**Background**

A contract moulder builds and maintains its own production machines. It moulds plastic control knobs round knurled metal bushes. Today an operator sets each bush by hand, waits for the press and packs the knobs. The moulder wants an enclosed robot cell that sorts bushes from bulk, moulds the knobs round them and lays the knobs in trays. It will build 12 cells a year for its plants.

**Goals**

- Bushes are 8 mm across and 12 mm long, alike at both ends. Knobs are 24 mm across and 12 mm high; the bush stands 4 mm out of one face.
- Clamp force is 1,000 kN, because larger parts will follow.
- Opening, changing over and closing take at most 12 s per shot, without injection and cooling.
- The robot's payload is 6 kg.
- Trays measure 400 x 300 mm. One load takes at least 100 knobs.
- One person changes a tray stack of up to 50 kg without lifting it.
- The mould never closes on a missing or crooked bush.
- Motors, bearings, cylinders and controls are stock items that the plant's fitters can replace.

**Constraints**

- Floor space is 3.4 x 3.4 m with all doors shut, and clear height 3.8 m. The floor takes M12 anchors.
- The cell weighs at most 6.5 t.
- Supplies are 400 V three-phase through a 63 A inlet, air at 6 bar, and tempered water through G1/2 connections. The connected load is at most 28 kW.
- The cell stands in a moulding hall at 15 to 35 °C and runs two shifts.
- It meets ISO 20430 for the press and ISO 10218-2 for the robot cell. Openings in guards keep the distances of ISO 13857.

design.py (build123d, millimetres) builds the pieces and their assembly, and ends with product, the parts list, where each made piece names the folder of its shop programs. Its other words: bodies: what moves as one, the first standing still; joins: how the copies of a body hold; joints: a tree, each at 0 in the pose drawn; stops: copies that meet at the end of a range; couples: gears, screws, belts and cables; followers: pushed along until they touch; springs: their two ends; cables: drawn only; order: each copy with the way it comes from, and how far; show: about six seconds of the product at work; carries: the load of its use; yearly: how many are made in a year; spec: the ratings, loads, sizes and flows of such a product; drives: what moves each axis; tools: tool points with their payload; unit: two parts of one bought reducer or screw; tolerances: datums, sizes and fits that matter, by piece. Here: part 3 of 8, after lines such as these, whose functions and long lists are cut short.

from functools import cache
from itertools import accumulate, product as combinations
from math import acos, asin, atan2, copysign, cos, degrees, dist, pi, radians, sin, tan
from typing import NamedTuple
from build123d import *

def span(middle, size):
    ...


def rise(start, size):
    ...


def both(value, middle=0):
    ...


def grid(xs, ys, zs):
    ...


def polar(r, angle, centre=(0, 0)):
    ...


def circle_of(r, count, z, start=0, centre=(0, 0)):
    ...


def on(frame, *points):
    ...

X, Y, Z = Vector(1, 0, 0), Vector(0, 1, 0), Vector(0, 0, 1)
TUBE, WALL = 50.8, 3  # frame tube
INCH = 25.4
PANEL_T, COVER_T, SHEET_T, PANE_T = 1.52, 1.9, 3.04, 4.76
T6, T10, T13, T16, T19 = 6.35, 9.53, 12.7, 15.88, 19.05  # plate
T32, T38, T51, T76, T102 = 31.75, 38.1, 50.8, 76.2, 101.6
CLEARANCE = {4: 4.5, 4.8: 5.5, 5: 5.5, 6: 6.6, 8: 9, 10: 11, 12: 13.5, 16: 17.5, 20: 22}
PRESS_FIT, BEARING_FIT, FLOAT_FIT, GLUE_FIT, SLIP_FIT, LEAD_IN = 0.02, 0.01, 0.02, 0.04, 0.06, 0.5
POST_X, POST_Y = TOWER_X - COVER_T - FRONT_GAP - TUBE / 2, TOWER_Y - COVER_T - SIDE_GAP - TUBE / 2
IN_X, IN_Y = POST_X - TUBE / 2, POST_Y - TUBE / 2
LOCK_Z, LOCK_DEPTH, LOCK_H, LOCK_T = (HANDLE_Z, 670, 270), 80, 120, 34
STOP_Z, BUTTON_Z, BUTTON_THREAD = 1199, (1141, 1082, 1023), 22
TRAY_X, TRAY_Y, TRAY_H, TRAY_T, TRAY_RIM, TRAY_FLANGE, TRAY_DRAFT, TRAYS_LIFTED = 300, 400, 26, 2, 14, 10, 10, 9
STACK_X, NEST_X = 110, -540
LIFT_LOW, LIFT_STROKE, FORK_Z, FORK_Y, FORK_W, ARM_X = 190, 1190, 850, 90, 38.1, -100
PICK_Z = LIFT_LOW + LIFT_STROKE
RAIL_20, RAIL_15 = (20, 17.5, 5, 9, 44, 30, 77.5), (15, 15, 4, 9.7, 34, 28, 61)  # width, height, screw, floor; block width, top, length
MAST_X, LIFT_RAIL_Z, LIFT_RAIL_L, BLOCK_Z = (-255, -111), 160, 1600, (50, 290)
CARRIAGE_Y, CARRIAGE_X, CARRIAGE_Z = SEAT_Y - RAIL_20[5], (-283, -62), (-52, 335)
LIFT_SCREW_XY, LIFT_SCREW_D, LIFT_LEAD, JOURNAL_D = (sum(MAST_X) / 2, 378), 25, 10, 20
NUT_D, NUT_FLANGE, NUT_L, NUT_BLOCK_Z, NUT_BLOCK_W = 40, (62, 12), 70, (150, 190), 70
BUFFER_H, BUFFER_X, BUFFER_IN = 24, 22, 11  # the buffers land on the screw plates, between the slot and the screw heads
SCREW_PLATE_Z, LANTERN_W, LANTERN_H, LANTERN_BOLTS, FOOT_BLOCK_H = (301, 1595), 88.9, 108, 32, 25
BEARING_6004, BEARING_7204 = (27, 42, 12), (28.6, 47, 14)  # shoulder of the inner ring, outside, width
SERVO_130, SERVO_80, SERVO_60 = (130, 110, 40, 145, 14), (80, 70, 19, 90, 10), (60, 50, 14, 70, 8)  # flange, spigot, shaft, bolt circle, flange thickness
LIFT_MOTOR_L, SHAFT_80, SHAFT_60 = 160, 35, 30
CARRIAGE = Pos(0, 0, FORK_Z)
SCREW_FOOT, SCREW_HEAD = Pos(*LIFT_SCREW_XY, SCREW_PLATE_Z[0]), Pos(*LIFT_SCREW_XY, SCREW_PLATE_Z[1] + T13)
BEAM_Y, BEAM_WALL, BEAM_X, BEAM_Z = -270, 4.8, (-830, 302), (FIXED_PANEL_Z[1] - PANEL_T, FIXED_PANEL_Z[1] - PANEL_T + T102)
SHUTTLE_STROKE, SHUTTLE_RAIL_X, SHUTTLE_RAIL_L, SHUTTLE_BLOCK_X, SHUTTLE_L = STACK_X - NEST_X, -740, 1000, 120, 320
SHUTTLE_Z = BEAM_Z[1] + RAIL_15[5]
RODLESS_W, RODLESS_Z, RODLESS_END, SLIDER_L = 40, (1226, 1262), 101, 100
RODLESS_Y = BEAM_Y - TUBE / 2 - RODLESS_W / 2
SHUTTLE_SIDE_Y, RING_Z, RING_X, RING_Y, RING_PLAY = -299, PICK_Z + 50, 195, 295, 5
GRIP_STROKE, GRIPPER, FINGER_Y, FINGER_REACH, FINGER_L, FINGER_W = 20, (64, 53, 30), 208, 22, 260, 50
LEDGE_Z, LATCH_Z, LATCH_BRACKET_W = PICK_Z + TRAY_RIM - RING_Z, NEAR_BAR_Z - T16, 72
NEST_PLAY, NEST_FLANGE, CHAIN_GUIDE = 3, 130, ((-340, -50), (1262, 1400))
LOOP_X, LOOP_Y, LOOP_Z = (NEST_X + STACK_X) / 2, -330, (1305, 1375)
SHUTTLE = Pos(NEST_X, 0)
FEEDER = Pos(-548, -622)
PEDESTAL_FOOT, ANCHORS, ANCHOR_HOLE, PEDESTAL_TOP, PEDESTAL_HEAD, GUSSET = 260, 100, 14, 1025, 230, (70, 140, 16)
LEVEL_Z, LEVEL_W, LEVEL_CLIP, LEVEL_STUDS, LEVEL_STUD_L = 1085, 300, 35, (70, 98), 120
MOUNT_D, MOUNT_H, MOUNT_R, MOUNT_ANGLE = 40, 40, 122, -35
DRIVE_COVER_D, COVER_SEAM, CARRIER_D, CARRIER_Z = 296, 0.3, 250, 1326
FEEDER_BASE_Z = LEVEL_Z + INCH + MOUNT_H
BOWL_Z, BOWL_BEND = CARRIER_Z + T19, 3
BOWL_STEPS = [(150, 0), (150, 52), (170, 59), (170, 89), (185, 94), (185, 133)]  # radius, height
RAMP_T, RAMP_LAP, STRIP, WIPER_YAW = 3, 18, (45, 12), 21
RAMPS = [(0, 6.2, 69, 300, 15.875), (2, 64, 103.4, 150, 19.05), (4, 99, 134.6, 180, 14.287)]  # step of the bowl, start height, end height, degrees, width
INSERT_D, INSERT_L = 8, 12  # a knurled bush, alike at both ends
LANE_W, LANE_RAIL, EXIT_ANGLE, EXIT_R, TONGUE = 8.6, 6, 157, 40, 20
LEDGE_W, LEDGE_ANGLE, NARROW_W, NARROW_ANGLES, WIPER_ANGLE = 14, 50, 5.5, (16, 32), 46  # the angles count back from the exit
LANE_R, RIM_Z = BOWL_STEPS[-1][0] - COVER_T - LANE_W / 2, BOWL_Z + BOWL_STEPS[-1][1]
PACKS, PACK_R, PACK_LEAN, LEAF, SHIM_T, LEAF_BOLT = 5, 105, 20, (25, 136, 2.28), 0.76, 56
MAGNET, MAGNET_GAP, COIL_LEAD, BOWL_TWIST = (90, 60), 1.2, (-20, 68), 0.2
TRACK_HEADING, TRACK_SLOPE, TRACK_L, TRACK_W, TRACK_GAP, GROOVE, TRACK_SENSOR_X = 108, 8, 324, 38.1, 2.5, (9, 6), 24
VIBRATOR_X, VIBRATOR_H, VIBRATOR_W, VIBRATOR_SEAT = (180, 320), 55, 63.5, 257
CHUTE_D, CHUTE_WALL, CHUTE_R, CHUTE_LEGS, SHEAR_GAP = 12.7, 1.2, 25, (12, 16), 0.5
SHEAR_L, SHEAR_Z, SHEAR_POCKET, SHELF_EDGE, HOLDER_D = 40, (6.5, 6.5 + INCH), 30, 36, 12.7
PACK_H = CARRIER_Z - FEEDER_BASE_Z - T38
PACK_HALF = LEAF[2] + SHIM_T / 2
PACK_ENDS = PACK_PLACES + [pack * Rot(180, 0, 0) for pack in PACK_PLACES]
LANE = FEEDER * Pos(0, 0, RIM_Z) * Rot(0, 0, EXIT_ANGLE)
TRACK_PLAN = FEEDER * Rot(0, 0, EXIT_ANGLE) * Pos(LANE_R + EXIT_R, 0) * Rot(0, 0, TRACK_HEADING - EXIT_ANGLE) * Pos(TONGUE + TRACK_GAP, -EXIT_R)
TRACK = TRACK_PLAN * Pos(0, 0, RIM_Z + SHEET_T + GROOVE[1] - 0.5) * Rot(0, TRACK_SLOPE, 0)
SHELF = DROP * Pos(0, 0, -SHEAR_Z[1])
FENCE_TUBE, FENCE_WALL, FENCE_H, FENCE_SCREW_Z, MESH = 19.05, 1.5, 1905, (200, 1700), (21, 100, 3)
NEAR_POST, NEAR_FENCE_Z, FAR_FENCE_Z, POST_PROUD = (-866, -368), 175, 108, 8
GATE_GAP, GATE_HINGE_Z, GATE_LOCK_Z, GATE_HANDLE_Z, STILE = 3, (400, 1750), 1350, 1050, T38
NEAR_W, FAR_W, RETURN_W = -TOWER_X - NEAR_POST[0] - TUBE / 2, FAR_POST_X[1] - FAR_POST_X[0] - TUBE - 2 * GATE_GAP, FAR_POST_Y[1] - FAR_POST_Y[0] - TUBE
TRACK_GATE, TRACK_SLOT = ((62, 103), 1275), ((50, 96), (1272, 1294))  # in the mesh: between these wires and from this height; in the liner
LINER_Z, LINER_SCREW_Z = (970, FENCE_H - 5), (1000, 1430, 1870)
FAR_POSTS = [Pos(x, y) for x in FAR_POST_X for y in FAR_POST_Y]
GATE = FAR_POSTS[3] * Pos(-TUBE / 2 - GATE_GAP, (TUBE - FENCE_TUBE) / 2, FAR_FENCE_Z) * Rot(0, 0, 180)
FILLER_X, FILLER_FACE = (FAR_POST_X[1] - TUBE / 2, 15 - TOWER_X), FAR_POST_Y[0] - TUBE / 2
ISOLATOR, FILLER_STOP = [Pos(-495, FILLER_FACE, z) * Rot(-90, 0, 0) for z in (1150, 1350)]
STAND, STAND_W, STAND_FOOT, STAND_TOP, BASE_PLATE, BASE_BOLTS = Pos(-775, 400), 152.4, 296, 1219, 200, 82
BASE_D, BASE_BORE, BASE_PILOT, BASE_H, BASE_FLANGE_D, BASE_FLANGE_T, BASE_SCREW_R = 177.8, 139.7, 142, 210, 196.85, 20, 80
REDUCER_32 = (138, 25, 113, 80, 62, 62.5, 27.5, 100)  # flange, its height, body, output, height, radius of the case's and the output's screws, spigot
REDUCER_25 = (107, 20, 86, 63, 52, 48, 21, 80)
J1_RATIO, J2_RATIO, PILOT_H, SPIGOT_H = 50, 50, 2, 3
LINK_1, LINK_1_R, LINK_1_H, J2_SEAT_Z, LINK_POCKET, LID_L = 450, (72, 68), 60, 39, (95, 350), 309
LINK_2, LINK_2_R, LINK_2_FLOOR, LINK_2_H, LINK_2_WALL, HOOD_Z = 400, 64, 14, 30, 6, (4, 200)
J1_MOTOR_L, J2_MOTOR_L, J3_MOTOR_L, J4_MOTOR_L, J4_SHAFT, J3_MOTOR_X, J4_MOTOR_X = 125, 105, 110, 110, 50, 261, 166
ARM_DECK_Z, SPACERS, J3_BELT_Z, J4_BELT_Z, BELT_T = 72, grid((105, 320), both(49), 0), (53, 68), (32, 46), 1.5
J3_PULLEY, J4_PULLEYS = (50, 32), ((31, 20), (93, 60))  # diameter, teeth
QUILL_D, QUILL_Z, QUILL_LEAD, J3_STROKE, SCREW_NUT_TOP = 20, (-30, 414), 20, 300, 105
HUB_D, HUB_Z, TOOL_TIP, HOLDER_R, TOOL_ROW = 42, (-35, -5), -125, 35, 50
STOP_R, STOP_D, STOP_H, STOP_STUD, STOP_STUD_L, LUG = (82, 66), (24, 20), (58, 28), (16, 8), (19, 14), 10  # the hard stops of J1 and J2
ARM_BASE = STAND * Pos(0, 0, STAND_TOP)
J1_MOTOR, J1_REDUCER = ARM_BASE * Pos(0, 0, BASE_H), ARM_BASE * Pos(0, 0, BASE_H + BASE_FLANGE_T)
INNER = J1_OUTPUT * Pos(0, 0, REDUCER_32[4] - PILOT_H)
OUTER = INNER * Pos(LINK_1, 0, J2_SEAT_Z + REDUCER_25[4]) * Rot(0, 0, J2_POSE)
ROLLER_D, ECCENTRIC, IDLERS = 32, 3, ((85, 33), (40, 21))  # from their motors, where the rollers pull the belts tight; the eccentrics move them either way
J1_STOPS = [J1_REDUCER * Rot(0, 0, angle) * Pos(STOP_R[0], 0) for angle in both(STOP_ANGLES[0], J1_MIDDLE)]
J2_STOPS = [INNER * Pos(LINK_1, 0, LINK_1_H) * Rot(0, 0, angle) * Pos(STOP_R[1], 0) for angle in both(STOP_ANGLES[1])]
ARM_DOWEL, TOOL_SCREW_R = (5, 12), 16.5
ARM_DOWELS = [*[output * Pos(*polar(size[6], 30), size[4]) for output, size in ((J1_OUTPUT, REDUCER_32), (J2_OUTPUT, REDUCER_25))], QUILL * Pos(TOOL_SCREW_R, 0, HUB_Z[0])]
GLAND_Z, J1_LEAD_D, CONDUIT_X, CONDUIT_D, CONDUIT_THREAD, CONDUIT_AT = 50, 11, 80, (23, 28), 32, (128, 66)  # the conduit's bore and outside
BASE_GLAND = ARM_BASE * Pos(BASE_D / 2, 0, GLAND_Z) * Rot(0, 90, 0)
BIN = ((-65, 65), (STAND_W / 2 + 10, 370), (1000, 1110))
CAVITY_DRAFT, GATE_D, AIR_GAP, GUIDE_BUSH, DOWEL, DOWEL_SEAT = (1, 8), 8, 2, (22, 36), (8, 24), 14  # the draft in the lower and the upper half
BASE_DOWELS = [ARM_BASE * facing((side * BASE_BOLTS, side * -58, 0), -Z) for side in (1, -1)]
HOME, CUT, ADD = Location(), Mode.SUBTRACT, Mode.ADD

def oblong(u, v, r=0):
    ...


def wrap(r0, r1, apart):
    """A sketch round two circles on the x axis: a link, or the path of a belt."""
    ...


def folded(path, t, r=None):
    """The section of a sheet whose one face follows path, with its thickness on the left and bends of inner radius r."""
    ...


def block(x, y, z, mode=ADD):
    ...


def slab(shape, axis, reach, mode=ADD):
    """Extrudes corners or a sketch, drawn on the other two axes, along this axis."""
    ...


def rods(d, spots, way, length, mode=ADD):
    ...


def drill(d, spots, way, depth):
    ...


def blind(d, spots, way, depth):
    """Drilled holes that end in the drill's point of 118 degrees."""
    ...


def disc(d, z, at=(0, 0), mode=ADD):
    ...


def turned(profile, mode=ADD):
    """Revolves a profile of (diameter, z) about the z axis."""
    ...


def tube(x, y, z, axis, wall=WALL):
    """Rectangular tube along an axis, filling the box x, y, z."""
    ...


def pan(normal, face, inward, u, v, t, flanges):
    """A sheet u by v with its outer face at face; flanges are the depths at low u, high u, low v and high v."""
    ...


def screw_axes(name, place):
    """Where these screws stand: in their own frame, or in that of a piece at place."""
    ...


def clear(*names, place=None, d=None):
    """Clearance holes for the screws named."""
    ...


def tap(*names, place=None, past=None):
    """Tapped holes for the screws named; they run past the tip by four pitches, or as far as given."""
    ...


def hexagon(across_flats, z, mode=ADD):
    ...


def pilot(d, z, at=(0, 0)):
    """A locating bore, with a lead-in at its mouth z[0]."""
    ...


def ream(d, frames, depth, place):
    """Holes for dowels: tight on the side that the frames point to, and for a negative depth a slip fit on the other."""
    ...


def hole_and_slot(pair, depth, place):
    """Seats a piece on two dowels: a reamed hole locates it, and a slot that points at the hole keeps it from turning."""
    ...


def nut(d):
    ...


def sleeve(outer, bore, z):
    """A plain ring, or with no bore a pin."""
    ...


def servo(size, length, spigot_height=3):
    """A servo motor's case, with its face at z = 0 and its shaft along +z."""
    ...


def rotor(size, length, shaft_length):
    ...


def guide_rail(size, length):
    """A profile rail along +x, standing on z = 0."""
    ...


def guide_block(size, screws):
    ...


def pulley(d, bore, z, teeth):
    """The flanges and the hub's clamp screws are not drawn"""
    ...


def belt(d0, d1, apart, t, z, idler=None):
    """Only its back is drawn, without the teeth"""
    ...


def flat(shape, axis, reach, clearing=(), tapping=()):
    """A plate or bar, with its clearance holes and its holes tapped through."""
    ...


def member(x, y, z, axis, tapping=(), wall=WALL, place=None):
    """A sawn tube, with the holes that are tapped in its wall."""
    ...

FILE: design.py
def make_screw_plate():
    """The screw goes in through the slot; the rim of the hole holds the outer ring."""
    with BuildPart() as part:
        slab(oblong(span(0, MAST_X[1] - MAST_X[0] - TUBE), (CARRIAGE_Y + 4 - LIFT_SCREW_XY[1], LANTERN_W / 2 + 2)), "z", (-T13, 0))
        disc(38, (-T13, 0), mode=CUT)
        block(span(0, LIFT_SCREW_D + 3), (-LANTERN_W, 0), (-T13, 0), CUT)
        clear("Lantern screw")
    return part.part


def make_lantern():
    """Holds the pair of thrust bearings below and the motor above; the two side holes give the key its way to the coupling."""
    _, outer, width = BEARING_7204
    with BuildPart() as part:
        slab(oblong(span(0, LANTERN_W), span(0, LANTERN_W)), "z", (0, LANTERN_H))
        disc(outer, (0, 2 * width), mode=CUT)
        disc(42, (0, LANTERN_H), mode=CUT)
        disc(56, (2 * width + 14, LANTERN_H), mode=CUT)
        disc(SERVO_80[1], rise(LANTERN_H, -4), mode=CUT)
        drill(22, grid(0, -LANTERN_W / 2, (56, 86)), Y, LANTERN_W / 2)
        tap("Lantern screw")
        tap("Lift motor screw", place=SCREW_HEAD)
    return part.part


def make_foot_block():
    """The outer ring floats in it, so that the screw may grow."""
    with BuildPart() as part:
        slab(oblong(span(0, LANTERN_W), span(0, LANTERN_W)), "z", (-FOOT_BLOCK_H, 0))
        disc(BEARING_6004[1] + FLOAT_FIT, (-BEARING_6004[2] - 4, 0), mode=CUT)
        disc(34, (-FOOT_BLOCK_H, 0), mode=CUT)
        tap("Foot block screw", past=FOOT_BLOCK_H)
    return part.part


def make_thrust_outer_ring():
    return sleeve(BEARING_7204[1], BEARING_7204[0] + SLIP_FIT, (0, BEARING_7204[2]))


def make_thrust_inner_ring():
    return sleeve(BEARING_7204[0], JOURNAL_D, (0, BEARING_7204[2]))


def foot_ring(seat, shoulder):
    width = BEARING_6004[2]
    with BuildPart() as part:
        turned([(seat, 0), (shoulder, 0), *race(shoulder, width / 2), (shoulder, width), (seat, width)])
    return part.part


def make_foot_outer_ring():
    return foot_ring(BEARING_6004[1], BEARING_6004[0] + SLIP_FIT)


def make_foot_inner_ring():
    return foot_ring(JOURNAL_D, BEARING_6004[0])


def make_ball_screw():
    foot = SCREW_PLATE_Z[0] - 2 - SCREW_HEAD.position.Z
    with BuildPart() as part:
        turned([(0, foot - 14), (JOURNAL_D - 1, foot - 14), (JOURNAL_D + BEARING_FIT, foot - 13.5), (JOURNAL_D + BEARING_FIT, foot), (LIFT_SCREW_D, foot), (LIFT_SCREW_D, 0), (JOURNAL_D, 0),
                (JOURNAL_D, 40), (17, 40), (17, 67.5), (16, 68), (0, 68)])
    return part.part


def make_ball_nut():
    with BuildPart() as part:
        disc(NUT_FLANGE[0], (-NUT_FLANGE[1], 0))
        disc(NUT_D - SLIP_FIT, (0, NUT_L - NUT_FLANGE[1]))
        disc(LIFT_SCREW_D + SLIP_FIT, both(NUT_L), mode=CUT)
        clear("Ball nut screw")
    return part.part


def make_shaft_nut():
    with BuildPart() as part:
        turned([(JOURNAL_D, 0), (27, 0), (32, 2.5), (32, 8), (JOURNAL_D, 8)])
        drill(4, circle_of(16, 4, 0), Z, 8)
    return part.part


def make_coupling():
    bellows = [(d, z) for k in range(4) for d, z in ((32, 17 + 5 * k), (39, 19.5 + 5 * k))]
    with BuildPart() as part:
        turned([(17, 0), (40, 0), (40, 16), *bellows, (32, 37), (40, 38), (40, 54), (SERVO_80[2], 54), (SERVO_80[2], 26), (17, 26)])
    return part.part


def make_lift_motor():
    return servo(SERVO_80, LIFT_MOTOR_L)


def make_lift_rotor():
    return rotor(SERVO_80, LIFT_MOTOR_L, SHAFT_80)


def buffer_y():
    return CARRIAGE_Y + BUFFER_IN - LIFT_SCREW_XY[1]


def make_nut_block():
    height = NUT_BLOCK_Z[1] - NUT_BLOCK_Z[0]
    with BuildPart() as part:
        slab(oblong(span(0, NUT_BLOCK_W), (CARRIAGE_Y - LIFT_SCREW_XY[1], 32), 3), "z", (0, height))
        disc(NUT_D, (0, height), mode=CUT)
        drill(6, grid(both(BUFFER_X), buffer_y(), 0), Z, 12)
        drill(6, grid(both(BUFFER_X), buffer_y(), height), -Z, 12)
        tap("Ball nut screw", "Nut block screw")
    return part.part


def make_buffer():
    with BuildPart() as part:
        turned([(0, -8), (6, -8), (6, 0), (16, 0), (14, BUFFER_H, 3), (0, BUFFER_H)])
    return part.part


def make_carriage():
    with BuildPart() as part:
        slab(oblong(CARRIAGE_X, CARRIAGE_Z, 10), "y", rise(CARRIAGE_Y, -T13))
        for z in ((10, 135), (205, 305)):
            slab(oblong(span(LIFT_SCREW_XY[0], 64), z, 20), "y", both(20, CARRIAGE_Y), CUT)
        clear("Carriage screw", "Nut block screw", place=CARRIAGE)
    return part.part


def make_lift_arm():
    return member(rise(ARM_X, -TUBE), (-FORK_Y - FORK_W / 2 - 8, CARRIAGE_Y - T13), (-TUBE, 0), "y")


def make_fork():
    return member((ARM_X, STACK_X + TRAY_X / 2 - 10), span(0, FORK_W), (-INCH, 0), "x")


def make_limit_switch():
    return flat(oblong((CARRIAGE_Y + 3 - POST_Y, 18), span(0, 22), 2), "x", (0, 14), ["Limit screw"])


def make_stack_sensor():
    with BuildPart() as part:
        slab(oblong(span(0, 22), span(0, 46), 3), "y", (-20, 0))
        rods(14, [(0, -20, 0)], -Y, 6)
        clear("Sensor screw")
    return part.part


# Shuttle and nest

def make_shuttle_beam():
    """Once the frame is welded, the rail is clamped on it, and the holes for its screws are drilled through the rail's own."""
    return member(BEAM_X, span(BEAM_Y, TUBE), BEAM_Z, "x", ["Shuttle rail screw", "Rodless screw"], BEAM_WALL, HOME)


def make_chain_guide():
    (z0, z1), y = CHAIN_GUIDE[1], -IN_Y
    with BuildPart() as part:
        slab(folded([(y, z0), (y + 22, z0), (y + 22, z1), (y, z1)], COVER_T), "x", CHAIN_GUIDE[0])
        slab(oblong(span(LOOP_X, 60), span(LOOP_Z[0], 24), 8), "y", rise(y, 30), CUT)  # the grippers' air tubes
    return part.part


def make_shuttle_rail():
    return guide_rail(RAIL_15, SHUTTLE_RAIL_L)


def make_shuttle_block():
    return guide_block(RAIL_15, "Shuttle block screw")


def make_rodless_barrel():
    (z0, z1), ends = RODLESS_Z, (NEST_X - RODLESS_END, STACK_X + RODLESS_END)
    with BuildPart() as part:
        slab(oblong(span(RODLESS_Y, RODLESS_W), RODLESS_Z, 2), "x", ends)
        drill(25, [(ends[0] + 25, RODLESS_Y, z0 + 17)], X, ends[1] - ends[0] - 50)
        block((ends[0] + 25, ends[1] - 25), span(RODLESS_Y, 6), (z0 + 17, z1), CUT)
        for end, way in zip(ends, (1, -1)):
            block(rise(end, way * 24), span(RODLESS_Y, 20), rise(z1, 13))
            rods(8, [(end, RODLESS_Y, z1 + 7)], X * way, RODLESS_END - SLIDER_L / 2)  # shock absorber
        clear("Rodless screw")
    return part.part


def make_rodless_slider():
    with BuildPart() as part:
        rods(25 - SLIP_FIT, [(-75, RODLESS_Y, RODLESS_Z[0] + 17)], X, 150)
        block(span(0, 60), span(RODLESS_Y, 5), (RODLESS_Z[0] + 17, SHUTTLE_Z))
        block(span(0, SLIDER_L), span(RODLESS_Y, 34), (RODLESS_Z[1] + 0.5, SHUTTLE_Z))
        tap("Slider screw", past=1.5)
    return part.part


def make_shuttle_base():
    with BuildPart() as part:
        slab(oblong(span(0, SHUTTLE_L), (RODLESS_Y - 20, BEAM_Y + 25), 6), "z", rise(SHUTTLE_Z, T10))
        clear("Shuttle block screw", "Slider screw", "Shuttle side screw", place=SHUTTLE)
    return part.part


def make_shuttle_side():
    z = (SHUTTLE_Z + T10, RING_Z)
    with BuildPart() as part:
        slab(oblong(span(0, SHUTTLE_L), z), "y", span(SHUTTLE_SIDE_Y, T19))
        for x in both(75):
            slab(oblong(span(x, 120), span(sum(z) / 2, 76), 30), "y", span(SHUTTLE_SIDE_Y, T19), CUT)
        tap("Shuttle side screw", "Ring screw")
    return part.part


def make_shuttle_ring():
    """The stack rises into its window, and the arm reaches down through it."""
    near = SHUTTLE_SIDE_Y - 12
    with BuildPart() as part:
        slab([(-RING_X, near, 12), (RING_X, near, 12), (RING_X, 235, 12), (50, RING_Y, 12), (-50, RING_Y, 12), (-RING_X, 235, 12)], "z", rise(RING_Z, T16))
        slab(oblong(both(TRAY_X / 2 + RING_PLAY), both(TRAY_Y / 2 + RING_PLAY), 8), "z", rise(RING_Z, T16), CUT)
        clear("Ring screw", "Gripper screw", place=SHUTTLE)
    return part.part


def make_gripper_body():
    width, length, height = GRIPPER
    start = 8 + GRIP_STROKE
    with BuildPart() as part:
        slab(oblong(span(0, width), (-height, 0), 2), "y", rise(start, length))
        drill(8 + SLIP_FIT, grid(both(23), start, -height / 2), Y, length)
        drill(8 + SLIP_FIT, [(0, start, -height / 2)], Y, 6)
        drill(16, [(0, start + 6, -height / 2)], Y, GRIP_STROKE + 8)
        tap("Gripper screw", past=1.5)
    return part.part


def make_gripper_slide():
    width, _, height = GRIPPER
    with BuildPart() as part:
        slab(oblong(span(0, width - 2), (2 - height, -2), 2), "y", (0, 8))
        rods(8, grid(both(23), 8, -height / 2), Y, GRIP_STROKE + 32)
        rods(8, [(0, 8, -height / 2)], Y, GRIP_STROKE + 6)
        rods(16 - SLIP_FIT, [(0, GRIP_STROKE + 14, -height / 2)], Y, 8)
        tap("Finger screw", past=1.5)
    return part.part


def make_finger_bar():
    """Its two fingers go under the rim of the tray, and their pins centre it by its notches."""
    ledge = LEDGE_Z - SHEET_T
    with BuildPart() as part:
        slab(folded([(-FINGER_REACH, ledge), (0, ledge), (0, -3)], SHEET_T), "x", span(0, FINGER_L))
        block(span(0, FINGER_L - 2 * FINGER_W), both(FINGER_REACH), both(3 * SHEET_T, ledge), CUT)
        clear("Finger screw")
        tap("Finger pin")
    return part.part


def latch_bracket(corners):
    """The lift hands each full tray up to the two latches. The four trays at the foot of the stack stay empty, as its base."""
    with BuildPart() as part:
        slab(corners, "z", rise(LATCH_Z, T16))
        clear("Gripper screw", place=HOME)
    return part.part


def make_near_latch_bracket():
    return latch_bracket(oblong(span(STACK_X, LATCH_BRACKET_W), (-POST_Y - 8, -FINGER_Y - 32), 5))


def make_far_latch_bracket():
    (x0, x1), near, far = span(STACK_X, LATCH_BRACKET_W), FINGER_Y + 32, IN_Y - T6
    return latch_bracket([(x0, near, 5), (x1, near, 5), (x1 + 45, far), (x0 + 45, far), (x0, near + 50, 5)])


def nest_flange_z():
    return rise(PICK_Z - NEST_PLAY - T10, -T6)


def make_nest_beam():
    return member((NEST_X - 50, -IN_X), span(0, TUBE), rise(BEAM_Z[0], TUBE), "x")


def make_nest_leg():
    return member(span(0, TUBE), span(0, TUBE), (BEAM_Z[0] + TUBE, nest_flange_z()[0]), "z")


def make_nest_flange():
    return flat(oblong(span(0, NEST_FLANGE), span(0, NEST_FLANGE), 8), "z", nest_flange_z(), tapping=["Nest screw"])


def make_nest_plate():
    """Backs the tray when the arm presses on it."""
    return flat(oblong(span(0, TRAY_X - 20), span(0, TRAY_Y - 50), 15), "z", rise(PICK_Z - NEST_PLAY, -T10), ["Nest screw"])

# Bowl feeder

def floor_plate(size, anchors, t):
    """Its holes take M12 floor anchors, which belong to the building and are not drawn"""
    with BuildPart() as part:
        slab(oblong(span(0, size), span(0, size), 25), "z", (0, t))
        drill(ANCHOR_HOLE, grid(both(anchors), both(anchors), 0), Z, t)
    return part.part


def make_pedestal_foot():
    return floor_plate(PEDESTAL_FOOT, ANCHORS, T16)


def make_pedestal():
    return member(span(0, T102), span(0, T102), (T16, PEDESTAL_TOP), "z", wall=T6)


def make_gusset():
    out, up, tip = GUSSET
    return flat([(0, 0), (out, 0), (out, tip), (tip, up), (0, up)], "y", span(0, T10))


def level_studs(z):
    return grid(both(LEVEL_STUDS[0]), both(LEVEL_STUDS[1]), z)


def make_pedestal_head():
    with BuildPart() as part:
        slab(oblong(span(0, PEDESTAL_HEAD), span(0, PEDESTAL_HEAD + 10), 22), "z", rise(PEDESTAL_TOP, T19))
        drill(CLEARANCE[12], level_studs(PEDESTAL_TOP), Z, T19)
    return part.part


def make_level_stud():
    return sleeve(12, 0, (-LEVEL_STUD_L, 0))


def make_level_nut():
    return nut(12)


def make_level_plate():
    w, c = LEVEL_W / 2, LEVEL_W / 2 - LEVEL_CLIP
    with BuildPart() as part:
        slab([(-c, -w), (c, -w), (w, -c), (w, c), (c, w), (-c, w), (-w, c), (-w, -c)], "z", rise(LEVEL_Z, INCH))
        drill(12, level_studs(LEVEL_Z), Z, INCH)
        clear("Mount screw")
    return part.part


def make_rubber_mount():
    with BuildPart() as part:
        turned([(8, 0), (MOUNT_D + 16, 0), (MOUNT_D + 16, 14), (MOUNT_D, 14), (MOUNT_D, MOUNT_H), (8, MOUNT_H), (8, MOUNT_H + 12), (0, MOUNT_H + 12), (0, 12), (8, 12)])
    return part.part


def make_feeder_base():
    with BuildPart() as part:
        disc(DRIVE_COVER_D - 2 * PANEL_T - 1.6, rise(FEEDER_BASE_Z, T38))
        drill(8, circle_of(MOUNT_R, 3, FEEDER_BASE_Z, MOUNT_ANGLE), Z, 17)
        drill(14, [(*COIL_LEAD, FEEDER_BASE_Z)], Z, T38)  # the coil's lead
        tap("Block bolt", "Magnet screw", "Drive cover screw", place=FEEDER)
    return part.part


def make_spring_block():
    foot, head = -PACK_H / 2, T32 - PACK_H / 2
    seat = [((PACK_HALF + z * sin(radians(PACK_LEAN))) / cos(radians(PACK_LEAN)), z) for z in (head, foot)]
    with BuildPart() as part:
        slab(seat + [(34, foot), (34, head)], "x", span(0, INCH))
        clear("Block bolt")
        tap("Leaf bolt", place=PACK_ENDS[0])
    return part.part


def make_spring_leaf():
    width, length, t = LEAF
    with BuildPart() as part:
        slab(oblong(span(0, width), span(0, length), 2), "y", span(0, t))
        drill(CLEARANCE[8], grid(0, -t, both(LEAF_BOLT)), Y, 2 * t)
    return part.part


def make_leaf_spacer():
    return flat(oblong(span(0, LEAF[0]), span(0, 22), 2), "y", span(0, SHIM_T), ["Leaf bolt"])


def make_leaf_washer():
    return sleeve(21, 8.4, (0, 4))


def make_feeder_magnet():
    foot, pole = FEEDER_BASE_Z + T38, CARRIER_Z - SHIM_T - T13 - MAGNET_GAP
    with BuildPart() as part:
        block(span(0, 132), span(0, MAGNET[1]), rise(foot, 6))
        block(span(0, MAGNET[0]), span(0, MAGNET[1]), (foot, pole))
        slab(oblong(span(0, 64), span(0, MAGNET[1] + 28), 12), "z", (foot + 25, pole - 8))  # coil
        clear("Magnet screw")
    return part.part


def make_armature():
    return flat(oblong(span(0, MAGNET[0]), span(0, MAGNET[1]), 4), "z", rise(CARRIER_Z - SHIM_T, -T13), tapping=["Armature screw"])


def make_gap_shim():
    """A thicker or thinner one sets the magnet's gap."""
    return flat(oblong(span(0, MAGNET[0]), span(0, MAGNET[1]), 4), "z", rise(CARRIER_Z, -SHIM_T), ["Armature screw"])


def make_bowl_carrier():
    with BuildPart() as part:
        disc(CARRIER_D, rise(CARRIER_Z, T19))
        clear("Armature screw")
        tap("Block bolt", "Bowl bolt", place=FEEDER, past=10)
    return part.part


def make_bowl():
    with BuildPart() as part:
        turned([(2 * r, z, radius) for r, z, radius in folded([(CLEARANCE[12] / 2, 0), *BOWL_STEPS], COVER_T, BOWL_BEND)])
    return part.part


def make_bowl_washer():
    return sleeve(24, 13, (0, 2.5))


def ramp_helix(k):
    """Radius and pitch of a ramp, which climbs clockwise."""
    step, low, high, angle, width = RAMPS[k]
    return BOWL_STEPS[step][0] - COVER_T - 0.05 - width / 2, (high - low) * 360 / angle


def ramp_place(k):
    """Each ramp starts beside the end of the one before it, and the last ends at the ledge."""
    return FEEDER * Pos(0, 0, BOWL_Z + RAMPS[k][1]) * Rot(0, 0, EXIT_ANGLE + LEDGE_ANGLE + 0.2 + sum(r[3] - RAMP_LAP for r in RAMPS[k:]) + RAMP_LAP)


def wiper_place(k):
    """A strip on edge across the end of a ramp steers the inserts outward, on to the next ramp."""
    (radius, pitch), angle = ramp_helix(k), RAMPS[k][3] - RAMP_LAP / 2
    return ramp_place(k) * Rot(0, 0, -angle) * Pos(radius - 1.5, 0, pitch * angle / 360 + RAMP_T / 2 + 0.1) * Rot(-degrees(atan2(pitch, 2 * pi * radius)), 0, 0) * Rot(0, 0, WIPER_YAW - 90)


def toe_place():
    """A strip laid flat leads from the floor up to the first ramp."""
    high = RAMPS[0][1] + RAMP_T / 2 - COVER_T - SHIM_T
    return ramp_place(0) * Rot(0, 0, 9.8) * Pos(ramp_helix(0)[0] - 3, 0, RAMP_T / 2 - high / 2 - SHIM_T / 2) * Rot(-degrees(atan2(high, STRIP[0])), 0, 0) * Rot(0, 0, 90) * Rot(90, 0, 0) * Pos(0, 0, -STRIP[1] / 2)


def sweeper_place():
    """A strip across the ledge, a rail's height above it, lets a lying insert pass and sweeps one that stands back into the bowl."""
    return LANE * Rot(0, 0, WIPER_ANGLE) * Pos(LANE_R + LANE_W / 2 + LANE_RAIL, 0, SHEET_T + T10) * Rot(0, 0, -125) * Pos(STRIP[0] / 2, 0)


def make_bowl_strip():
    return flat(oblong(span(0, STRIP[0]), (0, STRIP[1])), "y", span(0, SHIM_T))


def lane(inner, outer, lead):
    """A sketch of a strip beside the inserts' path: round the rim from lead degrees before the exit, then outward to the track."""
    turn = TRACK_HEADING - EXIT_ANGLE + 90
    with BuildSketch(mode=Mode.PRIVATE) as sketch:
        with BuildLine():
            ends = []
            for side in (inner, outer):
                rim = CenterArc((0, 0), LANE_R + side, 0, lead)
                bend = CenterArc((LANE_R + EXIT_R, 0), EXIT_R - side, 180, turn)
                ends.append((rim @ 1, PolarLine(bend @ 1, TONGUE, turn - 90) @ 1))
            for pair in zip(*ends):
                Line(*pair)
        make_face()
    return sketch.sketch


def make_bowl_ledge():
    """Where it narrows, only an insert that lies along the rail keeps its balance; one that lies across, or beside another, falls back."""
    rail = LANE_W / 2
    with BuildPart() as part:
        slab(lane(rail - LEDGE_W, rail + LANE_RAIL, LEDGE_ANGLE), "z", (0, SHEET_T))
        slab(lane(rail, rail + LANE_RAIL, LEDGE_ANGLE + 30), "z", (0, SHEET_T))
        with BuildSketch():
            Polygon((0, 0), *[polar(2 * LANE_R, angle) for angle in NARROW_ANGLES], align=None)
            Circle(LANE_R + rail - NARROW_W, mode=Mode.INTERSECT)
        extrude(amount=SHEET_T, mode=CUT)
    return part.part


def make_outer_rail():
    return flat(lane(LANE_W / 2, LANE_W / 2 + LANE_RAIL - 1, LEDGE_ANGLE + 29), "z", rise(SHEET_T, T10))


def make_inner_rail():
    return flat(lane(LANE_W / 2 - LEDGE_W + 0.4, -LANE_W / 2, NARROW_ANGLES[0] - 6), "z", rise(SHEET_T, T10))


def ramp(k):
    radius, pitch = ramp_helix(k)
    with BuildPart() as part:
        with BuildLine():
            path = Helix(pitch, pitch * RAMPS[k][3] / 360, radius, lefthand=True)
        with BuildSketch(Plane(path @ 0, x_dir=X, z_dir=path % 0)):
            Rectangle(RAMPS[k][4], RAMP_T)
        sweep(is_frenet=True)
    return part.part


def make_lower_ramp():
    return ramp(0)


def make_middle_ramp():
    return ramp(1)


def make_upper_ramp():
    return ramp(2)


def make_drive_cover():
    z = (FEEDER_BASE_Z, BOWL_Z - 3)
    with BuildPart() as part:
        disc(DRIVE_COVER_D, z)
        disc(DRIVE_COVER_D - 2 * PANEL_T, z, mode=CUT)
        slab([(0, 0), *[polar(DRIVE_COVER_D, angle) for angle in span(90, COVER_SEAM)]], "z", z, CUT)  # welded seam
        clear("Drive cover screw", place=FEEDER)
    return part.part


def make_track():
    """The vibrator walks the inserts down it to the chute, lying end to end."""
    with BuildPart() as part:
        block((0, TRACK_L), span(0, TRACK_W), (-T13, 0))
        block((0, TRACK_L), span(0, GROOVE[0]), (-GROOVE[1], 0), CUT)
        clear("Track screw")
        tap("Track sensor screw", past=T13)
    return part.part


def make_track_vibrator():
    (x0, x1), foot = VIBRATOR_X, -T13 - VIBRATOR_H
    with BuildPart() as part:
        slab(oblong((x0 + 25, x1), span(0, VIBRATOR_W), 4), "z", rise(foot, 12))
        slab([(x0 + 12, foot), (x1, foot), (x1, foot + 35), (x1 - 12, -T13), (x0, -T13), (x0, -T13 - 12)], "y", span(0, TRACK_W - 2))
        clear("Vibrator screw")
        tap("Track screw", past=1.5)
    return part.part


def make_track_stand():
    underside = TRACK_PLAN.inverse() * TRACK * Pos(VIBRATOR_SEAT, 0, -T13 - VIBRATOR_H)
    x, _, z = underside.position
    drop = T19 / 2 * tan(radians(TRACK_SLOPE))
    with BuildPart() as part:
        slab([(x - T19 / 2, BEAM_Z[1]), (x + T19 / 2, BEAM_Z[1]), (x + T19 / 2, z - drop), (x - T19 / 2, z + drop)], "y", span(0, VIBRATOR_W))
        tap("Vibrator screw", place=TRACK_PLAN)
    return part.part


def make_track_sensor():
    """It bridges the groove, and stops the bowl when the track is full."""
    with BuildPart() as part:
        block(span(TRACK_SENSOR_X, 16), span(0, TRACK_W), (0, 12))
        block(span(TRACK_SENSOR_X, 16), span(0, GROOVE[0] + 2), (0, 8), CUT)
        block(span(TRACK_SENSOR_X, 30), span(0, 16), (12, 32))
        rods(12, [(TRACK_SENSOR_X, 0, 22)], X, 56)
        clear("Track sensor screw")
    return part.part


# Escapement

def make_chute():
    """Turns the inserts upright. The lowest drops into the shear, and the next stands on it."""
    with BuildPart() as part:
        with BuildLine(Plane.XZ) as path:
            entry = Line((0, 0), (CHUTE_LEGS[0], 0))
            bend = JernArc(entry @ 1, entry % 1, CHUTE_R, TRACK_SLOPE - 90)
            Line(bend @ 1, bend @ 1 + bend % 1 * CHUTE_LEGS[1])
        with BuildSketch(Plane.YZ):
            Circle(CHUTE_D / 2)
            Circle(CHUTE_D / 2 - CHUTE_WALL, mode=CUT)
        sweep(path=path.line)
    return part.part


def make_chute_bracket():
    edge, top = SHELF_EDGE + SHEET_T, SHEAR_Z[1] + 2 + SHEET_T
    with BuildPart() as part:
        slab(folded([(edge, -T16), (edge, top), (-11, top)], SHEET_T), "y", span(0, 22))
        disc(CHUTE_D + 0.2, (SHEAR_Z[1], top), mode=CUT)
        clear("Chute screw")
    return part.part


def make_shear_shelf():
    stand = (SHELF.inverse() * TRACK * Pos(VIBRATOR_SEAT, 0, -T13 - VIBRATOR_H)).position.X + T19 / 2
    with BuildPart() as part:
        slab([(stand, 25), (stand, -25), (-SHELF_EDGE, -80, 10), (SHELF_EDGE, -80, 10), (SHELF_EDGE, 25, 10)], "z", (-T16, 0))
        clear("Gripper screw", place=SHELF)
        tap("Chute screw")
    return part.part


def make_shear():
    """Carries one insert out from under the chute to the arm, while its top holds the others back. The wide mouth leads the insert in, and takes the holder."""
    mouth = [(0, -SHEAR_POCKET, -SHEAR_Z[1])]
    with BuildPart() as part:
        block(span(0, T38), (-SHEAR_L, 0), (-SHEAR_Z[1], -SHEAR_Z[0]))
        blind(HOLDER_D + 0.8, mouth, Z, 4)
        blind(INSERT_D + 0.3, mouth, Z, INSERT_L - 0.2)
        drill(4.2, mouth, Z, INCH)  # lets dirt out
        clear("Shear screw")
    return part.part


# Fence

def fence_post(z):
    tube(span(0, TUBE), span(0, TUBE), (T6, z + FENCE_H + POST_PROUD), "z")
    for way in (X, Y):
        drill(6, [way * -TUBE + Z * (z + h) for h in FENCE_SCREW_Z], way, 2 * TUBE)


def access(name, place):
    """Holes for screws that bear inside a tube: clearance in the one wall, and a way for the head through the other."""
    clear(name, place=place)
    with Locations(*screw_axes(name, place)):
        Cylinder(6, TUBE, align=(Align.CENTER, Align.CENTER, Align.MIN), mode=CUT)


def make_near_post():
    with BuildPart() as part:
        fence_post(NEAR_FENCE_Z)
    return part.part


def make_far_post():
    with BuildPart() as part:
        fence_post(FAR_FENCE_Z)
    return part.part


def make_hinge_post():
    with BuildPart() as part:
        fence_post(FAR_FENCE_Z)
        access("Gate hinge screw", FAR_POSTS[3])
    return part.part


def stile(x, screws):
    """The gate is the way in to the arm, the track, the air unit and the reject bin"""
    with BuildPart() as part:
        tube(x, rise(-FENCE_TUBE / 2, STILE), (0, FENCE_H), "z")
        access(screws, GATE)
    return part.part


def make_hinge_stile():
    return stile((0, STILE), "Gate screw")


def make_lock_stile():
    return stile((FAR_W - STILE, FAR_W), "Gate handle screw")


def make_lock_bracket():
    return flat(oblong((-LOCK_DEPTH, STILE + T6 - TUBE), span(0, LOCK_H)), "y", (0, T10), tapping=["Lock screw"])


def make_post_foot():
    with BuildPart() as part:
        slab(oblong(span(0, 76), span(0, 130), 8), "z", (0, T6))
        drill(ANCHOR_HOLE, grid(0, both(46), 0), Z, T6)
    return part.part


def make_fence_upright():
    with BuildPart() as part:
        tube((0, FENCE_TUBE), span(0, FENCE_TUBE), (0, FENCE_H), "z", FENCE_WALL)
        clear("Fence screw")
        drill(11, grid(FENCE_TUBE, 0, FENCE_SCREW_Z), -X, 2 * FENCE_WALL)  # lets the head through to the far wall
    return part.part


def fence_rail(width, upright=FENCE_TUBE):
    return member((upright, width - upright), span(0, FENCE_TUBE), (0, FENCE_TUBE), "x", wall=FENCE_WALL)


def make_near_rail():
    return fence_rail(NEAR_W)


def make_far_rail():
    return fence_rail(FAR_W, STILE)


def make_return_rail():
    return fence_rail(RETURN_W)


def mesh(width, gate=None):
    """Welded mesh, cut flush at its outer wires. At a gate, the upright wires are snipped out up to the next cross wire. Its round wires are drawn square and in one plane"""
    across, up, wire = MESH
    xs, zs = ([size / 2 + (k - (size - 4) // pitch / 2) * pitch for k in range(int((size - 4) // pitch) + 1)] for size, pitch in ((width, across), (FENCE_H, up)))

    def between(x, z, by):
        return Wire.make_polygon([(u, -FENCE_TUBE / 2, v) for u, v, _ in oblong((x[0] + by, x[1] - by), (z[0] + by, z[1] - by))])

    holes = [between(*cell, wire / 2) for cell in combinations(zip(xs, xs[1:]), zip(zs, zs[1:]))]
    with BuildPart() as part:
        add(Solid.extrude(Face(between((xs[0], xs[-1]), (zs[0], zs[-1]), -wire / 2), holes), -Y * wire))
        if gate:
            block(gate[0], both(FENCE_TUBE), (gate[1], min(z for z in zs if z > gate[1]) - wire / 2), CUT)
    return part.part


def make_near_mesh():
    return mesh(NEAR_W, TRACK_GATE)


def make_far_mesh():
    return mesh(FAR_W - 2 * STILE)


def make_return_mesh():
    return mesh(RETURN_W)


def make_liner_bar():
    return flat(oblong((0, FENCE_TUBE), rise(FENCE_TUBE / 2, T6)), "z", LINER_Z, tapping=["Liner screw"])


def make_fence_liner():
    """Keeps fingers out where the arm and the shuttle work close behind the mesh, and fits closely round the track"""
    y = rise(FENCE_TUBE / 2 + T6, PANE_T)
    with BuildPart() as part:
        slab(oblong((1, NEAR_W - 1), LINER_Z, 6), "y", y)
        slab(oblong(*TRACK_SLOT, 2), "y", y, CUT)
        drill(8, [(sum(TRACK_SLOT[0]) / 2, y[0], TRACK_SLOT[1][1] + 17)], Y, PANE_T)  # for the track sensor's lead
        clear("Liner screw")
    return part.part


def make_fence_filler():
    with BuildPart() as part:
        slab(folded([(FILLER_X[1], FILLER_FACE - 18), (FILLER_X[1], FILLER_FACE), (FILLER_X[0], FILLER_FACE)], COVER_T), "z", rise(FAR_FENCE_Z, FENCE_H))
        drill(BUTTON_THREAD + 0.5, [FILLER_STOP.position], -Y, COVER_T)
        tap("Isolator screw", place=HOME)
    return part.part


# SCARA arm

def make_stand_foot():
    return floor_plate(STAND_FOOT, 120, T19)


def make_stand():
    return member(span(0, STAND_W), span(0, STAND_W), (T19, STAND_TOP - T19), "z", ["Bin screw", "Earth screw"], T6, STAND)


def make_stand_head():
    with BuildPart() as part:
        slab(oblong(span(0, BASE_PLATE), span(0, BASE_PLATE), 12), "z", (-T19, 0))
        tap("Base bolt")
        ream(DOWEL[0], BASE_DOWELS, T19, ARM_BASE)
    return part.part


def make_conduit_bracket():
    edge = BASE_PLATE / 2 - CONDUIT_AT[0]
    with BuildPart() as part:
        slab([(edge, 20), (edge, -40), (24, -24, 15), (24, 24, 15), (-20, 24)], "z", (-SHEET_T, 0))
        disc(CONDUIT_THREAD + 0.5, (-SHEET_T, 0), mode=CUT)
    return part.part


def make_bin_shelf():
    (x0, x1), (_, far), (low, _) = BIN
    with BuildPart() as part:
        pan("z", low - SHEET_T, 1, (x0 - 7, x1 + 7), (STAND_W / 2, far + 7), SHEET_T, (22, 22, 62, 22))
        clear("Bin screw")
    return part.part


def make_reject_bin():
    """It lifts out of its shelf, just inside the gate."""
    x, y, (low, high) = BIN
    with BuildPart() as part:
        pan("z", low, 1, x, y, PANEL_T, [high - low] * 4)
    return part.part


def make_base_foot():
    with BuildPart() as part:
        slab(oblong(span(0, BASE_PLATE), span(0, BASE_PLATE), 12), "z", (0, T16))
        clear("Base bolt", "Base foot screw")
        hole_and_slot(BASE_DOWELS, T16, ARM_BASE)
    return part.part


def make_arm_base():
    with BuildPart() as part:
        turned([(BASE_BORE, T16), (BASE_D - 2, T16), (BASE_D, T16 + 1), (BASE_D, BASE_H - 1), (BASE_D - 2, BASE_H), (BASE_PILOT + 2 * LEAD_IN, BASE_H),
                (BASE_PILOT, BASE_H - LEAD_IN), (BASE_PILOT, BASE_H - 6), (BASE_BORE, BASE_H - 6)])
        tap("Base foot screw", "Base flange screw")
        with Locations(ARM_BASE.inverse() * BASE_GLAND):
            Cylinder(12.5, 60, mode=CUT)
    return part.part


def gland(thread, bore):
    with BuildPart() as part:
        turned([(0, -10), (thread, -10), (thread, 0), (thread + 2, 0), (thread + 2, 22, 3), (0, 22)])
        hexagon(thread + 4, (0, 6))
        disc(bore, both(22), mode=CUT)
    return part.part


def make_gland():
    return gland(25, J1_LEAD_D)


def make_conduit_fitting():
    with BuildPart() as part:
        add(gland(CONDUIT_THREAD, CONDUIT_D[0]))
        disc(CONDUIT_D[1], (2, 22), mode=CUT)
    return part.part


def make_gland_nut():
    with BuildPart() as part:
        hexagon(41, (-6, 0))
        disc(CONDUIT_THREAD, (-6, 0), mode=CUT)
    return part.part


def make_base_flange():
    """Centres the motor below and the reducer above; its rim carries the stop pins."""
    d, t, spigot, bore, seat = BASE_FLANGE_D, BASE_FLANGE_T, BASE_PILOT - SLIP_FIT, SERVO_80[1], REDUCER_32[7]
    with BuildPart() as part:
        turned([(bore + 2 * LEAD_IN, 0), (spigot - 14, 0), (spigot - 14, -4), (spigot - 2 * LEAD_IN, -4), (spigot, LEAD_IN - 4), (spigot, 0), (d - 2, 0), (d, 1), (d, t - 1), (d - 2, t),
                (seat + 2 * LEAD_IN, t), (seat, t - LEAD_IN), (seat, t - SPIGOT_H), (bore, t - SPIGOT_H), (bore, LEAD_IN)])
        clear("Base flange screw", place=J1_MOTOR)
        tap("J1 motor screw", place=J1_MOTOR, past=4)
        tap("J1 case screw", place=J1_MOTOR, past=10)
        drill(STOP_STUD[0], on(J1_MOTOR.inverse(), *[stop.position for stop in J1_STOPS]), -Z, t)
    return part.part


def stop_post(k):
    """The head of a screw under the next link meets it at the end of the range. The axes are mastered against these."""
    d, height, stud, length = STOP_D[k], STOP_H[k], STOP_STUD[k], STOP_STUD_L[k]
    with BuildPart() as part:
        turned([(0, -length), (stud, -length), (stud, 0), (d, 0), (d, height, 2), (0, height)])
        hexagon(0.75 * stud, rise(height, -5), CUT)
    return part.part


def make_j1_stop():
    return stop_post(0)


def make_j2_stop():
    return stop_post(1)


def make_arm_dowel():
    return dowel(*ARM_DOWEL)


def reducer_case(size, screws):
    """Circular spline, outer ring of the crossed-roller bearing and lip seal; its face is at z = 0, and is open to the wave generator."""
    flange, high, body, output, height = size[:5]
    bore, spigot = output + SLIP_FIT, size[7] - SLIP_FIT
    with BuildPart() as part:
        turned([(bore, 0.5 - SPIGOT_H), (spigot, 0.5 - SPIGOT_H), (spigot, 0), (flange, 0), (flange, high), (body, high), (body, height - 3), (bore, height - 3),
                (bore, height - 8), (bore + 10, height - 13), (bore, height - 18)])
        clear(screws)
    return part.part


def flexspline(size, screws):
    """The cup, with the output flange and the inner ring of the crossed-roller bearing."""
    output, height = size[3:5]
    with BuildPart() as part:
        turned([(output - 3, 2), (output, 2), (output, height - 18), (output + 10, height - 13), (output, height - 8), (output, height), (0, height), (0, height - 20), (output - 3, height - 20)])
        tap(screws, past=2)
        drill(ARM_DOWEL[0] + SLIP_FIT / 2, [(*polar(size[6], 30), height)], -Z, 8)
    return part.part


def wave_generator(size, servo_size):
    """Clamped on the motor's shaft while that stands free; the reducer is then lowered over it."""
    return sleeve(size[3] - 3 - SLIP_FIT, servo_size[2], (2, 16))


def make_j1_motor():
    return servo(SERVO_80, J1_MOTOR_L)


def make_j1_rotor():
    return rotor(SERVO_80, J1_MOTOR_L, SHAFT_80)


def make_j1_reducer():
    return reducer_case(REDUCER_32, "J1 case screw")


def make_j1_flexspline():
    return flexspline(REDUCER_32, "J1 output screw")


def make_j1_wave_generator():
    return wave_generator(REDUCER_32, SERVO_80)


def make_j2_motor():
    return servo(SERVO_60, J2_MOTOR_L)


def make_j2_rotor():
    return rotor(SERVO_60, J2_MOTOR_L, SHAFT_60)


def make_j2_reducer():
    return reducer_case(REDUCER_25, "J2 case screw")


def make_j2_flexspline():
    return flexspline(REDUCER_25, "J2 output screw")


def make_j2_wave_generator():
    return wave_generator(REDUCER_25, SERVO_60)


def make_inner_link():
    elbow = (LINK_1, 0)
    with BuildPart() as part:
        slab(wrap(*LINK_1_R, LINK_1), "z", (0, LINK_1_H))
        pilot(REDUCER_32[3] + SLIP_FIT, (0, PILOT_H))
        disc(84, (PILOT_H + 18, LINK_1_H), mode=CUT)
        slab(oblong(LINK_POCKET, both(46), 20), "z", (8, LINK_1_H), CUT)
        disc(REDUCER_25[2] + 6, (J2_SEAT_Z + PILOT_H, LINK_1_H), elbow, CUT)
        pilot(REDUCER_25[3] + SLIP_FIT, (J2_SEAT_Z + PILOT_H, J2_SEAT_Z), elbow)
        disc(64, (0, J2_SEAT_Z - 19), elbow, CUT)
        clear("J1 output screw", "J2 output screw", place=INNER)
        ream(ARM_DOWEL[0], ARM_DOWELS[:2], 20, INNER)
        tap("Link lid screw")
        tap("Stop lug", place=INNER)
        drill(STOP_STUD[1], on(INNER.inverse(), *[stop.position for stop in J2_STOPS]), -Z, 20)
    return part.part


def make_link_lid():
    return flat(wrap(70, 65, LID_L), "z", rise(LINK_1_H, PANEL_T), ["Link lid screw"])


def make_outer_link():
    with BuildPart() as part:
        slab(wrap(LINK_2_R, LINK_2_R, LINK_2), "z", (0, LINK_2_H))
        slab(wrap(LINK_2_R - LINK_2_WALL, LINK_2_R - LINK_2_WALL, LINK_2), "z", (LINK_2_FLOOR, LINK_2_H), CUT)
        pilot(SERVO_60[1], (LINK_2_FLOOR, 0))
        pilot(REDUCER_25[7], (0, SPIGOT_H))
        pilot(56, (LINK_2_FLOOR, 0), (LINK_2, 0))
        tap("J2 case screw", "Arm motor screw", "Spline ring screw", "Deck screw", "Stop lug", place=OUTER, past=8)
        tap("Hood screw", place=OUTER, past=1)
    return part.part


def make_deck_spacer():
    return sleeve(12.7, CLEARANCE[6], (LINK_2_FLOOR, ARM_DECK_Z))


def make_arm_deck():
    z, w = rise(ARM_DECK_Z, T10), LINK_2_R - 5
    with BuildPart() as part:
        slab([(90, -w, 6), (LINK_2 + 44, -w, 40), (LINK_2 + 44, w, 40), (90, w, 6)], "z", z)
        for x, d in ((J4_MOTOR_X, SERVO_60[1]), (J3_MOTOR_X, SERVO_60[1]), (LINK_2, 48)):
            pilot(d, z[::-1], (x, 0))
        clear("Deck screw", "Tensioner screw", place=OUTER)
        tap("Arm motor screw", "Nut ring screw", place=OUTER)
    return part.part


def make_j3_motor():
    return servo(SERVO_60, J3_MOTOR_L)


def make_j3_rotor():
    return rotor(SERVO_60, J3_MOTOR_L, SHAFT_60)


def make_j4_motor():
    return servo(SERVO_60, J4_MOTOR_L)


def make_j4_rotor():
    return rotor(SERVO_60, J4_MOTOR_L, J4_SHAFT)


def make_j3_motor_pulley():
    return pulley(J3_PULLEY[0], SERVO_60[2], J3_BELT_Z, J3_PULLEY[1])


def make_j3_nut_pulley():
    return pulley(J3_PULLEY[0], 32 + GLUE_FIT, J3_BELT_Z, J3_PULLEY[1])


def make_j4_motor_pulley():
    return pulley(J4_PULLEYS[0][0], SERVO_60[2], J4_BELT_Z, J4_PULLEYS[0][1])


def make_j4_nut_pulley():
    return pulley(J4_PULLEYS[1][0], 36 + GLUE_FIT, J4_BELT_Z, J4_PULLEYS[1][1])


def make_j3_belt():
    return belt(J3_PULLEY[0], J3_PULLEY[0], LINK_2 - J3_MOTOR_X, BELT_T, (J3_BELT_Z[0] + 1, J3_BELT_Z[1] - 1), IDLERS[0])


def make_j4_belt():
    return belt(J4_PULLEYS[0][0], J4_PULLEYS[1][0], LINK_2 - J4_MOTOR_X, BELT_T, (J4_BELT_Z[0] + 1, J4_BELT_Z[1] - 1), IDLERS[1])


def tensioner(low):
    """Turned about its screw, it presses on the back of the belt."""
    with BuildPart() as part:
        disc(ROLLER_D, (low - ARM_DECK_Z, 0))
        tap("Tensioner screw", past=1.5)
    return part.part


def make_j3_tensioner():
    return tensioner(J3_BELT_Z[0])


def make_j4_tensioner():
    return tensioner(J4_BELT_Z[0])


def race(d, z):
    """The outline of the inner part at a row of balls, upward."""
    return [(d, z - 3), (d + 6, z), (d, z + 3)]


def make_spline_ring():
    top = LINK_2_FLOOR + 7
    with BuildPart() as part:
        turned([(44 + SLIP_FIT, 0), *race(44 + SLIP_FIT, 9), (44 + SLIP_FIT, top), (72, top), (72, LINK_2_FLOOR), (56 - SLIP_FIT, LINK_2_FLOOR), (56 - SLIP_FIT, 0)])
        clear("Spline ring screw")
    return part.part


def make_spline_nut():
    with BuildPart() as part:
        turned([(QUILL_D + SLIP_FIT, 1), (44, 1), *race(44, 9), (44, J4_BELT_Z[0]), (36, J4_BELT_Z[0]), (36, J4_BELT_Z[1] + 1), (QUILL_D + SLIP_FIT, J4_BELT_Z[1] + 1)])
        rods(4 - SLIP_FIT, grid(0, both(QUILL_D / 2), 1), Z, J4_BELT_Z[1])
    return part.part


def make_screw_ring():
    seat = ARM_DECK_Z + T10
    with BuildPart() as part:
        turned([(38 + SLIP_FIT, ARM_DECK_Z), *race(38 + SLIP_FIT, 92), (38 + SLIP_FIT, 102), (48, 102), (48, seat + 6), (66, seat + 6), (66, seat), (48 - SLIP_FIT, seat), (48 - SLIP_FIT, ARM_DECK_Z)])
        clear("Nut ring screw")
    return part.part


def make_screw_nut():
    with BuildPart() as part:
        turned([(QUILL_D + SLIP_FIT, J3_BELT_Z[0] - 1), (32, J3_BELT_Z[0] - 1), (32, J3_BELT_Z[1]), (38, J3_BELT_Z[1]), *race(38, 92), (38, SCREW_NUT_TOP), (QUILL_D + SLIP_FIT, SCREW_NUT_TOP)])
    return part.part


def make_quill():
    """The ring at its top lands on the screw nut at the end of the stroke."""
    (low, high), stop = QUILL_Z, SCREW_NUT_TOP + J3_STROKE + 0.2
    with BuildPart() as part:
        turned([(11, low), (QUILL_D - 2 * LEAD_IN, low), (QUILL_D, low + LEAD_IN), (QUILL_D, stop), (25, stop), (25, high), (11, high)])
        drill(4, grid(0, both(QUILL_D / 2), low), Z, stop - low)
        block(rise(QUILL_D / 2 - 1, 2), both(QUILL_D), (low + 5, HUB_Z[1] - 2), CUT)  # flat for the set screw
    return part.part
